Hand-over note: laboratory visit, bench vibration

The customer runs precision balances, microscopes and roughness testers on ordinary lab benches. Motors running at about 1,500 rpm shake the benches, so readings drift and images blur. They want a passive granite vibration isolation table: a stone top on soft feet that stands on the bench and carries one instrument. There is no air, water or power at these benches.

What they need:

- Instruments weigh 5 to 20 kg. The centre of gravity can be up to 20 mm from the middle of the table, in any direction. The top must float freely over that whole range.
- At 25 Hz, no more than a tenth of the bench's movement may reach the instrument, up and down or sideways.
- After a knock, the movement must fall to a twentieth within 2 seconds.
- Instrument feet spread over up to 300 x 400 mm. That area must be plain and flat to 0.1 mm.
- Each bench bay is 400 x 500 mm. The top may stand no higher than 95 mm above the bench at any setting, or operators cannot reach the eyepieces.
- One person carries it between benches, so 16 kg at most. They will pick it up by the top, and nothing may drop off.
- The user levels the instrument by hand while it stands on the table, without tools and with no more than 20 N of finger force. The setting must stay put.
- The benches are firm and level. Nothing may be screwed to them.
- Room air, 5 to 40 °C. Wiped down with water, neutral detergent or alcohol.

We expect 2,000 tables a year. It is a middle-priced product: well below powered or air-fed tables, but it stands beside good instruments and has to look and feel right. Processes and suppliers are open.

## Design

**How soft, and how heavy**

At 25 Hz a tenth may pass. For a lightly damped mass on springs that means 25/√11 = 7.5 Hz or lower, and the lightest instrument is the hard case. The heaviest instrument sets the travel.

A heavy top helps with both. If about 13.4 kg rides on the springs, the moving mass runs from 18.4 to 33.4 kg, a ratio of 1.8, while the payload alone varies by four. I make the slab 350 x 450 x 30 mm. That leaves a margin round the 300 x 400 mm instrument area, fits the bay, and brings the table to 13.8 kg if the stone is dense. Another 6 mm of it would add 2.7 kg and break the 16 kg limit.

**Four feet, with springs**

Three feet would never rock. To share the load equally, though, two of them must stand about 94 mm from the middle, 131 mm in from the slab's end. A hand pressing on that end of the empty table would tip it at 131 N x 94/131 = 94 N. Four feet at 275 x 375 mm, each 37.5 mm in from the edges, raise that to about 650 N, and dials take up the uneven load.

A centred 20 kg puts (13.4 + 20) x 9.81/4 = 82 N on each foot. With the centre of gravity 20 mm off in the worst direction, one foot carries 91 N. I design for that.

Rubber blocks are the simple alternative. At 7.5 Hz with 5 kg, and a dynamic stiffness 1.5 times the static one, they sink 12 mm under the full load. At 15% strain they must be 80 mm tall. Sunk 23 mm into a 30 mm slab, settled 5 mm under its weight and raised 5 mm for levelling, they reach 87 mm. That leaves 8 mm for the adjusters, too little for a dial and its base. Steel coils fit.

The spring is 2.6 mm stainless wire, 30 mm outside, with four active turns: 70,000 x 2.6⁴/(8 x 27.4³ x 4) = 4.9 N/mm. It is 45 mm long free and about 39 mm under the slab. The top can sink another 13 mm before it lands. The spring is then 26 mm long against 15.6 mm closed, at about 420 MPa, which hard-drawn wire takes easily.

**Getting the height down**

A 39 mm spring above a levelling screw is tall. So the spring reaches up into the stone: each foot has a moulded case whose boss, 40.6 mm across and 22.5 mm high, is glued into a 41 x 23 mm blind pocket. With the boss below the slab, the raised table would stand at 107.5 mm. With it inside, the top is at 80 mm unladen and 85 mm with the seats fully up.

The price is 7 mm of stone above each pocket. The boss stops 0.5 mm short of the pocket floor, and a shoulder round it carries the slab, so the feet do not load the thin stone.

**Killing the bounce**

Steel coils alone would ring for far longer than 2 seconds. A friction slider sticks at small movements and bypasses the spring, and a dashpot can leak. I put a solid plug of viscoelastic foam, 20 mm across and 32 mm long, inside each coil. At 0.13 MPa it adds 0.13 x 314/32 = 1.3 N/mm. With a loss factor of 0.6 the damping ratio is 0.6 x 1.3/(2 x 6.2) = 0.06.

The foam does little sideways. A gel pad, 32 x 4 mm, therefore sits between the spring's cap and the case. It is stiff in compression but only about 17 N/mm in shear, so it works when the top sways. The cap clears the case by about 2 mm all round.

**Levelling under load**

If the foot's pad turned on the bench with its dial, friction alone would need 91 N x 0.8 x 20.7 mm/33 mm = 46 N at the rim. So the base stays still, and the dial turns on a greased track only 27 mm across. The track takes about 167 N mm and the M10 x 1.5 thread about 94 N mm. Over a 33 mm radius that is 8 N.

The dial is moulded round a brass screw. The spring's seat is moulded round a brass nut, which climbs 1.5 mm a turn for 5 mm. The thread's lead angle is 3 degrees, well below its friction angle, so the setting holds.

Something must stop the seat turning with the screw, yet nothing rigid may touch it, or vibration gets past the spring. The spring does the job: its end coils grip spigots on seat and cap with 0.4 mm of interference. If someone forces a dial at its end stop, the seat turns 30 degrees and meets four thin dogs in the case. Afterwards the spring has to wind it clear again.

**Travel limits and carrying**

The seat's neck is 37 mm across and passes through a keeper ring with a 41 mm bore, so the top can sway 2 mm. Lift the slab, and after 3 mm the ring catches the seat's 47 mm flange. The lap is 3 mm, and still 1 mm at full sway. Under overload the case lands on the dial and the seat's flange together, or on the flange alone when the seat is raised. The ring unscrews, so a foot can be serviced while its case stays glued in the stone.

**Making 8,000 feet a year**

- The slab is sawn, then profiled and pocketed wet with diamond tools, lapped and polished. It needs round pockets, eased edges and no threads in stone.
- Case, keeper ring, seat, spring cap, screw cover, dial and base are injection moulded in black ABS. This volume pays for the tools. Walls are mostly 2 to 2.5 mm, with 1 degree of draft on most tall faces. The case's thread needs an unscrewing core, and the ring's thread needs two jaws.
- Screw and nut are turned from brass bar, knurled and grooved so the plastic holds them.
- Springs are cold coiled and ground at both ends. Foam is cut from rod. Gel pads, sole pads and the label are die-cut.
- The eight DIN 6799 clips, size 6, are bought.

**Building it**

1. Glue the cases into the slab.
2. Grease each track, fit the base on the screw's journal, clip it and stick on the sole pad.
3. Lay the keeper ring over the screw, run the seat down the greased thread and fit the upper clip.
4. Add the screw cover, which keeps grease off the foam, and the spring.
5. Stick cap, gel pad and foam together, then into the case.
6. Press each foot up with the seat's notches centred on the dogs, and screw the ring home. The label goes on last.

**Check against the brief**

- **Floats with 5 to 20 kg, 20 mm off centre:** not shown yet, and to be tested. With springs at their nominal rate it works on paper. A foot reaches its stop at 4.9 x 19 + 0.4 x 15 = 99 N and the worst one carries 91 N. That leaves about 1.5 mm, less the little that the gel pad squeezes, so the dials must share the load evenly and a hard knock there can still touch the stop. Springs 8% too soft would use it all up, and ±10% is a common tolerance, so before release the spring needs a tighter one or a higher rate.
- **A tenth at 25 Hz:** to be tested. The bounce is at 5.9 Hz with 5 kg, which passes about 6 to 7%. Sway is estimated at 4.5 Hz or lower and passes less.
- **Settling in 2 s:** to be tested. At 20 kg I calculate 1.8 s for the bounce and 1.4 s for the sway, from assumed foam and gel properties. Foam and gel also change between 5 and 40 °C, so settling and the tenth at 25 Hz must be worked out at both ends with the makers' data, and the grades changed if they fall short.
- **Instrument area:** size met, with 340 x 440 mm inside the rounded edges. Flatness of 0.1 mm is to be measured after lapping.
- **Bay and height:** met, at 350 x 450 mm plus a 0.2 mm label in a 400 x 500 mm bay, and 85 mm at most against 95 mm.
- **Mass:** met, 13.8 kg at most of the 16 kg allowed.
- **Carrying:** met. The cases are glued into the slab, keeper rings, threads and lower clips hold the rest of each foot, and the sole pads are stuck on.
- **Levelling:** range met for equal springs, since the worst offset needs 3.3 of the 5 mm. The spring's tolerance must keep differences in height within the other 1.7 mm. No tools are needed, and the thread's low lead angle keeps the setting. The force, about 8 N, is to be tested.
- **No services, no bench fixings:** met.
- **Cleaning:** wiping trials to be done. Acids must stay off the stone and strong solvents off the ABS.
- **Cost, look and feel:** not costed. Look and feel are to be judged on a sample.

Two weak spots remain. The 7 mm stone above the pockets will not forgive a heavy instrument dropped on a corner. That blow is still to be worked out; if the stone fails, pocket and boss must get shallower, for which 10 mm of height is free. And a dial forced against its stop springs back only while its track is greased: I estimate 220 N mm from the spring against 167 N mm of friction. This stays open until the track gets a low-friction washer, which isn't in the model yet.

design.py (build123d, millimetres) builds the pieces and their assembly, and ends with product, the parts list, where each made piece names the folder of its shop programs. Its other words: bodies: what moves as one, the first standing still; joins: how the copies of a body hold; joints: a tree, each at 0 in the pose drawn; holds_by: the pair that keeps a setting, or hand, or load; stops: copies that meet at the end of a range; couples: gears, screws, belts and cables; springs: their two ends; order: each copy with the way it comes from, and how far; show: about six seconds of the product at work; carries: the load of its use; yearly: how many are made in a year; spec: the ratings, loads, sizes and flows of such a product.

FILE: design.py
"""Granite vibration isolation table: a slab that floats on four damped, levelling spring feet."""
from math import radians, tan

from build123d import *


# Slab and label
SLAB_W, SLAB_L, SLAB_T = 350, 450, 30
HEIGHT = 80  # without payload, dials down
EDGE_R, CORNER_R, ARRIS = 5, 2, 1
FOOT_X, FOOT_Y = 275, 375
POCKET_D, POCKET_H = 41, 23
LABEL_L, LABEL_H, LABEL_T, LABEL_R, LABEL_UP = 52, 18, 0.2, 1, 10.5

# Mouldings
WALL, THIN_WALL, RIB, RIB_R = 2.5, 2, 1.2, 1
DRAFT, BLEND = 1, 0.6

# Base and sole pad
BASE_D, BASE_H = 67, 3.5
PAD_D, PAD_T, PAD_RECESS, PAD_PLAY = 62, 1, 0.5, 0.25
MIDDLE_D, TRACK_D, PIVOT_D = 37, 27, 8.3

# Dial
DIAL_D, DIAL_H, DIAL_GAP, DIAL_TURN = 61, 6.5, 0.5, 11
LOBES, LOBE_D, LOBE_W, LOBE_R = 7, 66, 10, 1
COLLAR_D, COLLAR_H = 41, 3
COLLAR_BORE, HUB_D = 37.5, 21

# Levelling screw (ISO metric M10 x 1.5), its insert and its DIN 6799 clips
THREAD, PITCH, LIFT = 10, 1.5, 5
HEAD_D, HEAD_H, STEM_D, RELIEF_L, STUB_L, BREAK = 16, 4, 8, 3, 1.2, 0.3
INSERT_D, INSERT_L = 16, 14
KEY_W, KEY_DEPTH = 1.5, 0.75  # grooves that the plastic fills
CLIP_D, CLIP_T, CLIP_GAP, GROOVE_D, GROOVE_W, END_PLAY = 12, 0.7, 5.3, 6, 0.75, 0.3

# Case, seat and keeper ring
CASE_D, CASE_H = 56, 26
GLUE_GAP = 0.2
BOSS_D, BOSS_H = POCKET_D - 2 * GLUE_GAP, POCKET_H - 0.5
SWAY, REBOUND = 2, 3  # free travel sideways and upward
NECK_D, NUT_BOSS_D, SEAT_RIBS = 37, 22, 6
KEEPER_D, KEEPER_H, KEEPER_MINOR = 53, 5.5, 51.4  # moulded thread M53 x 1.5
KEEPER_BORE = NECK_D + 2 * SWAY
FLANGE_D = KEEPER_BORE + 2 * (SWAY + 1)  # laps the keeper ring by 1 at full sway
SLOTS, SLOT_W, SLOT_H = 4, 4, 1.5  # for a flat face spanner
DOGS, DOG_T, NOTCH_ANGLE = 4, 1.6, 64  # the seat is free by 30 degrees each way

# Spring of 4.9 N/mm, damper and gel pad: with 5 to 20 kg aboard the top stands 78 to 70 high, bounces at
# 5.9 to 4.3 Hz with a damping ratio of 0.065, and sways at 4.5 to 3.4 Hz with one of 0.1
WIRE, SPRING_D, COILS, FREE_L, FITTED_L = 2.6, 30, 4, 45, 39
SPIGOT_H, SPIGOT_WALL, COIL_GRIP, LEAD_IN = 3, 2.4, 0.4, 0.6
SPIGOT_D = SPRING_D - 2 * WIRE + COIL_GRIP
COVER_D, COVER_H, COVER_WALL = 20, 9, 1.5
DAMPER_D, DAMPER_L = 20, 32
SQUEEZE = (COVER_H + DAMPER_L - FITTED_L) / 2  # of the foam at each end, without payload
GEL_D, GEL_T = 32, 4
PAYLOAD_N, FOOT_N = 196, 82

# Heights above the bench
BASE_Z = PAD_T - PAD_RECESS
SEAT_Z = BASE_Z + BASE_H + DIAL_GAP + DIAL_H
SLAB_Z = HEIGHT - SLAB_T
CASE_Z = SLAB_Z - CASE_H
SPRING_Z = SEAT_Z + INSERT_L
GEL_Z = SPRING_Z + FITTED_L + WALL

# Heights above the dial's face
SINK = CASE_Z - SEAT_Z
SEAT_H = SINK + KEEPER_H + REBOUND + WALL
CLIP_LOW = -DIAL_H - DIAL_GAP - END_PLAY - CLIP_T
CLIP_HIGH = INSERT_L + LIFT
SCREW_BOTTOM, SCREW_TOP = CLIP_LOW - STUB_L, CLIP_HIGH + GROOVE_W + STUB_L
THREAD_TOP = CLIP_HIGH - 0.5

FEET = [(sx * FOOT_X / 2, sy * FOOT_Y / 2) for sx, sy in ((1, -1), (1, 1), (-1, 1), (-1, -1))]
UP = (Align.CENTER, Align.CENTER, Align.MIN)


def lean(height):
    """How far a drafted wall leans over its height."""
    return height * tan(radians(DRAFT))


def edges_at(part, z):
    return [e for e in part.edges().filter_by(Plane.XY) if abs(e.center().Z - z) < 0.001]


def disc(diameter, height):
    with BuildPart() as part:
        Cylinder(diameter / 2, height, align=UP)
    return part.part


def ring(outer, inner, height):
    with BuildPart() as part:
        with BuildSketch():
            Circle(outer / 2)
            Circle(inner / 2, mode=Mode.SUBTRACT)
        extrude(amount=height)
    return part.part


def drafted_ring(outer, inner, height):
    with BuildPart() as part:
        Cone(outer / 2, outer / 2 - lean(height), height, align=UP)
        Cone(inner / 2, inner / 2 + lean(height), height, align=UP, mode=Mode.SUBTRACT)
        fillet(edges_at(part, height), BLEND)
    return part.part


def spigot():
    """Grips the spring's end coil, behind a lead-in; its bore centres the damper or the screw cover."""
    with BuildPart() as part:
        add(ring(SPIGOT_D, SPIGOT_D - 2 * SPIGOT_WALL, SPIGOT_H))
        chamfer(edges_at(part, SPIGOT_H), LEAD_IN)
    return part.part


def lobed(inset):
    """The dial's drafted body, or the room inside it."""
    underside = Plane.XY.offset(-DIAL_H)
    with BuildPart() as body:
        with BuildSketch(underside) as outline:
            with PolarLocations(DIAL_D / 2, LOBES, start_angle=180):
                Rectangle(LOBE_W, LOBE_W - 2 * inset)
            Circle(LOBE_D / 2 - inset, mode=Mode.INTERSECT)
            Circle(DIAL_D / 2 - inset)
            fillet(outline.vertices(), LOBE_R)
        extrude(amount=DIAL_H - inset)
        draft(body.faces().sort_by(Axis.Z)[1:-1], underside, DRAFT)
        fillet(edges_at(body, -inset), BLEND)
    return body.part


def make_slab():
    with BuildPart() as slab:
        Box(SLAB_W, SLAB_L, SLAB_T, align=UP)
        fillet(slab.edges().group_by(Axis.Z)[-1], EDGE_R)
        chamfer(slab.edges().group_by(Axis.Z)[0], ARRIS)
        with BuildSketch():
            RectangleRounded(SLAB_W, SLAB_L, CORNER_R)
        extrude(amount=SLAB_T, mode=Mode.INTERSECT)
        with Locations(*FEET):
            Cylinder(POCKET_D / 2, POCKET_H, align=UP, mode=Mode.SUBTRACT)
    return slab.part


def make_label():
    with BuildPart() as label:
        with BuildSketch():
            RectangleRounded(LABEL_L, LABEL_H, LABEL_R)
        extrude(amount=LABEL_T)
    return label.part


def make_case():
    """The shoulder carries the slab; the spring reaches up into the boss; dogs in the skirt stop the seat turning."""
    skirt, boss, thread, recess = CASE_D / 2, BOSS_D / 2, KEEPER_D / 2, GEL_D / 2 + PAD_PLAY
    top, roof, ceiling = CASE_H + BOSS_H, CASE_H - THIN_WALL, GEL_Z + GEL_T - CASE_Z
    shoulder, cap = skirt - lean(CASE_H), boss - lean(BOSS_H)
    with BuildPart() as case:
        with BuildSketch(Plane.XZ) as section:
            Polygon((thread, 0), (skirt, 0), (shoulder, CASE_H), (boss, CASE_H), (cap, top), (0, top), (0, ceiling),
                    (recess, ceiling), (recess, ceiling - PAD_RECESS), (cap - THIN_WALL, ceiling - PAD_RECESS),
                    (boss - THIN_WALL, roof), (shoulder - THIN_WALL, roof), (KEEPER_MINOR / 2, KEEPER_H),
                    (thread, KEEPER_H), align=None)
            fillet([v for v in section.vertices() if v.X > recess and v.Y > KEEPER_H and v.X != boss], BLEND)
        revolve()
        with BuildSketch(Plane.XY.offset(roof)):
            with PolarLocations((KEEPER_BORE + KEEPER_D) / 4, DOGS, start_angle=180 / DOGS):
                Rectangle((KEEPER_D - KEEPER_BORE) / 2, DOG_T)
        extrude(amount=KEEPER_H - roof, taper=DRAFT / 2)
    return case.part


def make_seat():
    """A cup for the spring, moulded round the insert; the notches in its stop flange take the case's dogs."""
    neck, flange, rim = NECK_D / 2, FLANGE_D / 2, SEAT_H - WALL
    foot, cup = neck - lean(rim), neck - THIN_WALL
    notch = flange * tan(radians(NOTCH_ANGLE / 2))
    with BuildPart() as seat:
        with BuildSketch(Plane.XZ) as section:
            Polygon((INSERT_D / 2 - KEY_DEPTH, 0), (foot, 0), (neck, rim), (neck, SEAT_H), (cup, SEAT_H),
                    (cup - lean(SEAT_H - INSERT_L), INSERT_L), (INSERT_D / 2 - KEY_DEPTH, INSERT_L), align=None)
            fillet(section.vertices().group_by(Axis.Y)[1].sort_by(Axis.X)[-1], BLEND)
        revolve()
        with BuildSketch(Plane.XY.offset(rim)) as lugs:
            Circle(flange)
            with PolarLocations(0, DOGS, start_angle=180 / DOGS):
                Polygon((0, 0), (flange, -notch), (flange, notch), align=None, mode=Mode.SUBTRACT)
            Circle(neck)
            fillet(lugs.vertices(), RIB_R)
            Circle(cup, mode=Mode.SUBTRACT)
        extrude(amount=WALL)
        with BuildSketch() as cores:
            Circle(foot - THIN_WALL)
            Circle(NUT_BOSS_D / 2, mode=Mode.SUBTRACT)
            with PolarLocations(neck / 2, SEAT_RIBS):
                Rectangle(neck, RIB, mode=Mode.SUBTRACT)
            fillet(cores.vertices(), RIB_R)
        extrude(amount=INSERT_L - WALL, taper=DRAFT, mode=Mode.SUBTRACT)
        fillet(edges_at(seat, INSERT_L - WALL), BLEND)
        with Locations((0, 0, INSERT_L)):
            add(spigot())
        add(make_insert(), mode=Mode.SUBTRACT)
    return seat.part


def make_dial():
    """Lobed grip with a collar round the seat's foot, moulded round the screw's head; its face is at z = 0."""
    with BuildPart() as dial:
        add(lobed(0))
        add(lobed(WALL), mode=Mode.SUBTRACT)
        with BuildSketch():  # hub
            Circle(HUB_D / 2)
        extrude(amount=-HEAD_H)
        fillet(max(edges_at(dial, -WALL), key=lambda e: e.length), BLEND)
        add(drafted_ring(COLLAR_D, COLLAR_BORE, COLLAR_H))
        add(make_levelling_screw(), mode=Mode.SUBTRACT)
    return dial.part


def make_base():
    """Stands still on the bench; the dial turns on its greased track, and its raised middle hides the lower clip."""
    room = MIDDLE_D - 2 * WALL
    with BuildPart() as base:
        Cone(BASE_D / 2, BASE_D / 2 - lean(BASE_H), BASE_H, align=UP)
        with Locations((0, 0, BASE_H)):
            Cone(MIDDLE_D / 2, MIDDLE_D / 2 - lean(WALL), WALL, align=UP)
            add(drafted_ring(TRACK_D, TRACK_D - 2 * WALL, DIAL_GAP + DIAL_H - WALL))
        Cone(room / 2, room / 2 - lean(BASE_H), BASE_H, align=UP, mode=Mode.SUBTRACT)
        fillet(edges_at(base, BASE_H) + edges_at(base, BASE_H + WALL), BLEND)
        Cylinder(PAD_D / 2 + PAD_PLAY, PAD_RECESS, align=UP, mode=Mode.SUBTRACT)
        Hole(PIVOT_D / 2)
    return base.part


def make_levelling_screw():
    """Journal, knurled head, thread and stop stem; the head's top is at z = 0."""
    with BuildPart() as screw:
        with Locations((0, 0, RELIEF_L)):
            Cylinder(THREAD / 2, THREAD_TOP - RELIEF_L, align=UP)
        chamfer(screw.edges().sort_by(Axis.Z)[-1], (THREAD - STEM_D) / 2)
        with Locations((0, 0, SCREW_BOTTOM)):
            Cylinder(STEM_D / 2, SCREW_TOP - SCREW_BOTTOM, align=UP)
        ends = screw.edges().sort_by(Axis.Z)
        chamfer([ends[0], ends[-1]], BREAK)
        with Locations((0, 0, -HEAD_H)):
            Cylinder(HEAD_D / 2, HEAD_H, align=UP)
        with Locations((0, 0, -(HEAD_H + KEY_W) / 2)):
            add(ring(HEAD_D, HEAD_D - 2 * KEY_DEPTH, KEY_W), mode=Mode.SUBTRACT)
        with Locations((0, 0, CLIP_LOW), (0, 0, CLIP_HIGH)):
            add(ring(STEM_D, GROOVE_D, GROOVE_W), mode=Mode.SUBTRACT)
    return screw.part


def make_insert():
    """Knurled, grooved nut, moulded into the seat; the upper clip stops against its top."""
    with BuildPart() as insert:
        Cylinder(INSERT_D / 2, INSERT_L, align=UP)
        with Locations((0, 0, (INSERT_L - KEY_W) / 2)):
            add(ring(INSERT_D, INSERT_D - 2 * KEY_DEPTH, KEY_W), mode=Mode.SUBTRACT)
        with Locations(-Plane.XY):
            CounterSinkHole(THREAD / 2, THREAD / 2 + BREAK, counter_sink_angle=90)
    return insert.part


def make_spring():
    """Compression spring with closed, ground ends, shortened by the slab's weight."""
    return ring(SPRING_D, SPRING_D - 2 * WIRE, FITTED_L)


def make_damper():
    """Solid foam plug inside the spring: it damps the bounce, and shortens without swelling onto the coils."""
    return disc(DAMPER_D, DAMPER_L)


def make_screw_cover():
    """Carries the damper above the screw's greased end and its clip."""
    with BuildPart() as cover:
        Cone(COVER_D / 2, COVER_D / 2 - lean(COVER_H), COVER_H, align=UP)
        offset(amount=-COVER_WALL, openings=cover.faces().sort_by(Axis.Z)[0])
        fillet(edges_at(cover, COVER_H) + edges_at(cover, COVER_H - COVER_WALL), BLEND)
    return cover.part


def make_spring_cap():
    """Spreads the spring's force over the gel pad; its back is at z = 0."""
    with BuildPart() as cap:
        with BuildSketch():
            Circle(GEL_D / 2)
        extrude(amount=-WALL, taper=DRAFT)
        with Locations(Location((0, 0, -WALL), (180, 0, 0))):
            add(spigot())
    return cap.part


def make_gel_pad():
    """In series with the spring: stiff under the load but soft in shear (17 N/mm), so it damps the sway."""
    return disc(GEL_D, GEL_T)


def make_keeper_ring():
    """Screws into the case and catches the seat's flange when the table is carried; unscrewed, it frees the foot."""
    with BuildPart() as keeper:
        add(ring(KEEPER_D, KEEPER_BORE, KEEPER_H))
        with BuildSketch():
            Circle(KEEPER_D / 2 - WALL)
        extrude(amount=KEEPER_H - THIN_WALL, taper=DRAFT, mode=Mode.SUBTRACT)
        fillet(max(edges_at(keeper, KEEPER_H - THIN_WALL), key=lambda e: e.length), BLEND)
        with PolarLocations(KEEPER_D / 2 - WALL, SLOTS):
            Box(3 * WALL, SLOT_W, SLOT_H, align=UP, mode=Mode.SUBTRACT)
    return keeper.part


def make_sole_pad():
    return disc(PAD_D, PAD_T)


def make_clip():
    with BuildPart() as clip:
        add(ring(CLIP_D, GROOVE_D, CLIP_T))
        with Locations((-CLIP_D / 2, 0)):
            Box(CLIP_D, CLIP_GAP, CLIP_T, align=UP, mode=Mode.SUBTRACT)
    return clip.part


def at_feet(piece, z, turn=0):
    return [Location((x, y, z), (0, 0, turn)) * piece for x, y in FEET]


if __name__ == "__main__":
    assembly = Compound(children=[
        Location((0, 0, SLAB_Z)) * make_slab(),  # Slab-1
        Location((SLAB_W / 2, 0, SLAB_Z + LABEL_UP), (0, 90, 90)) * make_label(),  # Label-1
        *at_feet(make_case(), CASE_Z),  # Case
        *at_feet(make_keeper_ring(), CASE_Z),  # Keeper ring
        *at_feet(make_gel_pad(), GEL_Z),  # Gel pad
        *at_feet(make_spring_cap(), GEL_Z),  # Spring cap
        *at_feet(make_spring(), SPRING_Z),  # Spring
        *at_feet(make_damper(), SPRING_Z + COVER_H - SQUEEZE),  # Damper
        *at_feet(make_screw_cover(), SPRING_Z),  # Screw cover
        *at_feet(make_seat(), SEAT_Z),  # Seat
        *at_feet(make_insert(), SEAT_Z),  # Insert
        *at_feet(make_levelling_screw(), SEAT_Z),  # Levelling screw
        *at_feet(make_dial(), SEAT_Z, DIAL_TURN),  # Dial
        *at_feet(make_base(), BASE_Z),  # Base
        *at_feet(make_sole_pad(), 0),  # Sole pad
        *at_feet(make_clip(), SEAT_Z + CLIP_HIGH),  # Clip
        *at_feet(make_clip(), SEAT_Z + CLIP_LOW),  # Clip
    ])

CORNERS = dict(enumerate(FEET, 1))
FULL_TURN = 360 * LIFT / PITCH
ABOVE, BELOW, SIDE = [0, 0, 1], [0, 0, -1], [1, 0, 0]
CLIP_WAY = [9, 0, 0]
KEEPER_THREAD = {"d": KEEPER_D, "pitch": PITCH, "from": [0, 0, 0], "to": [0, 0, KEEPER_H]}
# The grades that are ordered for damper and gel pad; "material" gives only their families
FOAM = "viscoelastic polyurethane foam, modulus 0.04 MPa at rest and 0.13 MPa at 5 Hz, loss factor 0.6"
GEL = "polyurethane gel sheet, 30 Shore 00, modulus 0.25 MPa at 5 Hz, loss factor 0.6, adhesive on both faces"


def foot_steps(n):
    """The case is glued into the slab and takes the cap with its gel pad and damper; the rest of the foot is built up on its dial and held in by the keeper ring."""
    return [
        {"put": [f"Case-{n}"], "from": BELOW, "travel": 30},
        {"group": f"cap {n}", "steps": [
            {"put": [f"Spring cap-{n}"]},
            {"put": [f"Gel pad-{n}"], "from": ABOVE, "travel": 10},
            {"put": [f"Damper-{n}"], "from": BELOW, "travel": 10}]},
        {"put": [f"@cap {n}"], "from": BELOW, "travel": 55},
        {"group": f"seat {n}", "steps": [
            {"put": [f"Insert-{n}"]},
            {"put": [f"Seat-{n}"], "from": ABOVE, "travel": 20}]},  # moulded round the insert
        {"group": f"foot {n}", "steps": [
            {"put": [f"Levelling screw-{n}"]},
            {"put": [f"Dial-{n}"], "from": ABOVE, "travel": 35},  # moulded round the screw
            {"put": [f"Base-{n}"], "from": BELOW, "travel": 15},
            {"put": [f"Clip-{n + len(FEET)}"], "path": [CLIP_WAY, [0, 0, -10]]},
            {"put": [f"Sole pad-{n}"], "from": BELOW, "travel": 30},
            {"put": [f"Keeper ring-{n}"], "from": ABOVE, "travel": 30},  # loose until it is screwed in
            {"put": [f"@seat {n}"], "from": ABOVE, "travel": 35},  # run down the greased thread
            {"put": [f"Clip-{n}"], "path": [CLIP_WAY, [0, 0, 10]]},
            {"put": [f"Screw cover-{n}"], "from": ABOVE, "travel": 20},
            {"put": [f"Spring-{n}"], "from": ABOVE, "travel": 50}]},
        {"put": [f"@foot {n}"], "from": BELOW, "travel": 100},  # with the seat's notches centred on the dogs
    ]


product = {
    "name": "Granite vibration isolation table",
    "yearly": 2000,
    "pieces": {
        "Slab": {"folder": "slab", "material": "granite", "finish": "#c9ccc8 granite"},
        "Label": {"folder": "label", "material": "PET", "finish": "black plastic"},
        "Case": {"folder": "case", "material": "ABS", "finish": "black plastic",
                 "threads": [{"male": False, **KEEPER_THREAD}]},
        "Keeper ring": {"folder": "keeper_ring", "material": "ABS", "finish": "black plastic",
                        "threads": [{"male": True, **KEEPER_THREAD}]},
        "Gel pad": {"folder": "gel_pad", "material": "rubber PU", "grade": GEL, "finish": "blue rubber"},
        "Spring cap": {"folder": "spring_cap", "material": "ABS", "finish": "black plastic"},
        "Spring": {"folder": "spring", "material": "stainless steel 304", "finish": "stainless steel"},
        "Damper": {"folder": "damper", "material": "foam", "grade": FOAM, "finish": "blue foam"},
        "Screw cover": {"folder": "screw_cover", "material": "ABS", "finish": "black plastic"},
        "Seat": {"folder": "seat", "material": "ABS", "finish": "black plastic"},
        "Insert": {"folder": "insert", "material": "brass C360", "finish": "brass", "threads": [
            {"male": False, "d": THREAD, "pitch": PITCH, "from": [0, 0, 0], "to": [0, 0, INSERT_L]}]},
        "Levelling screw": {"folder": "levelling_screw", "material": "brass C360", "finish": "brass", "threads": [
            {"male": True, "d": THREAD, "pitch": PITCH, "from": [0, 0, RELIEF_L], "to": [0, 0, THREAD_TOP]}]},
        "Dial": {"folder": "dial", "material": "ABS", "finish": "black plastic"},
        "Base": {"folder": "base", "material": "ABS", "finish": "black plastic"},
        "Sole pad": {"folder": "sole_pad", "material": "rubber PU", "finish": "black rubber"},
        "Clip": {"bought": "DIN6799 6", "finish": "stainless steel"},
    },
    "bodies": {
        "bases": [f"{piece}-{n}" for n in CORNERS for piece in ("Base", "Sole pad")],
        **{f"dial {n}": [f"Dial-{n}", f"Levelling screw-{n}", f"Clip-{n}", f"Clip-{n + len(FEET)}"] for n in CORNERS},
        **{f"seat {n}": [f"Seat-{n}", f"Insert-{n}", f"Spring-{n}", f"Screw cover-{n}"] for n in CORNERS},
        "top": ["Slab-1", "Label-1", *[f"{piece}-{n}" for n in CORNERS
                                       for piece in ("Case", "Keeper ring", "Gel pad", "Spring cap", "Damper")]],
    },
    "joints": [
        *[{"name": f"turn {n}", "type": "hinge", "on": "bases", "moves": f"dial {n}", "at": [*at, SEAT_Z - WALL],
           "axis": BELOW, "range": [0, FULL_TURN]} for n, at in CORNERS.items()],
        # The spring holds each seat against the thread's friction, and the case's dogs against more, as at an end
        # stop; it rides on its screw, not on the base
        *[{"name": f"lift {n}", "type": "slide", "on": "bases", "moves": f"seat {n}", "at": [*at, SEAT_Z],
           "axis": ABOVE, "range": [0, LIFT]} for n, at in CORNERS.items()],
        # The top rides unguided on all four springs: it also sways by SWAY, and one dial alone tilts it
        {"name": "float", "type": "slide", "on": "bases", "moves": "top", "at": [0, 0, SLAB_Z],
         "axis": ABOVE, "range": [-SINK, REBOUND], "holds_by": "load"},
    ],
    "couples": [{"follows": f"lift {n}", "drive": f"turn {n}", "ratio": PITCH / 360,
                 "between": [f"Insert-{n}", f"Levelling screw-{n}"]} for n in CORNERS],
    "stops": [
        *[{"joint": f"turn {n}", "at": 0, "between": [f"Dial-{n}", f"Seat-{n}"]} for n in CORNERS],
        *[{"joint": f"turn {n}", "at": FULL_TURN, "between": [f"Clip-{n}", f"Insert-{n}"]} for n in CORNERS],
        {"joint": "float", "at": -SINK, "between": ["Case-1", "Dial-1"]},
        {"joint": "float", "at": REBOUND, "between": ["Keeper ring-1", "Seat-1"]},
    ],
    # The dampers stand here because they shorten with the springs
    "springs": [{"copy": f"{piece}-{n}", "from": [f"seat {n}", [*at, SPRING_Z + up]],
                 "to": ["top", [*at, SPRING_Z + FITTED_L]]}
                for n, at in CORNERS.items() for piece, up in (("Spring", 0), ("Damper", COVER_H))],
    "joins": [["Label-1", "Slab-1", "glue"]] + [join for n in CORNERS for join in (
        [f"Case-{n}", "Slab-1", "glue"],
        [f"Gel pad-{n}", f"Case-{n}", "glue"],
        [f"Spring cap-{n}", f"Gel pad-{n}", "glue"],
        [f"Damper-{n}", f"Spring cap-{n}", "glue"],
        [f"Seat-{n}", f"Insert-{n}", "overmould"],
        [f"Spring-{n}", f"Seat-{n}", "press"],  # its upper end grips the spring cap likewise
        [f"Dial-{n}", f"Levelling screw-{n}", "overmould"],
        [f"Sole pad-{n}", f"Base-{n}", "glue"])],
    "order": [{"put": ["Slab-1"]}, *[step for n in CORNERS for step in foot_steps(n)],
              {"put": ["Label-1"], "from": SIDE, "travel": 10}],
    "show": [
        {"move": {"float": 2 * PITCH, **{f"turn {n}": 720 for n in CORNERS}}, "seconds": 2},
        {"move": {"float": 0, **{f"turn {n}": 0 for n in CORNERS}}, "seconds": 2},
        *[{"move": {"float": swing}, "seconds": 0.3} for swing in (-3.5, 2.8, -2.3, 1.9, -1.5, 1.2, 0)],
    ],
    "carries": [{"on": ["Slab-1"], "newtons": PAYLOAD_N}],
    "spec": {
        "size": [SLAB_W, SLAB_L, HEIGHT], "grams": 13800, "range_c": [5, 40],
        "mates": [["Slab-1", "plain instrument top", [0, 0, HEIGHT], ABOVE],
                  *[[f"Sole pad-{n}", "free-standing sole", [*at, 0], BELOW] for n, at in CORNERS.items()]],
        "work": [{"drive": f"turn {n}", "by": "finger", "out": f"lift {n}", "travel": LIFT, "newtons": FOOT_N}
                 for n in CORNERS],
        "loads": [{"on": "Slab-1", "newtons": PAYLOAD_N, "way": BELOW, "at": [0, 0, HEIGHT]}],
    },
}
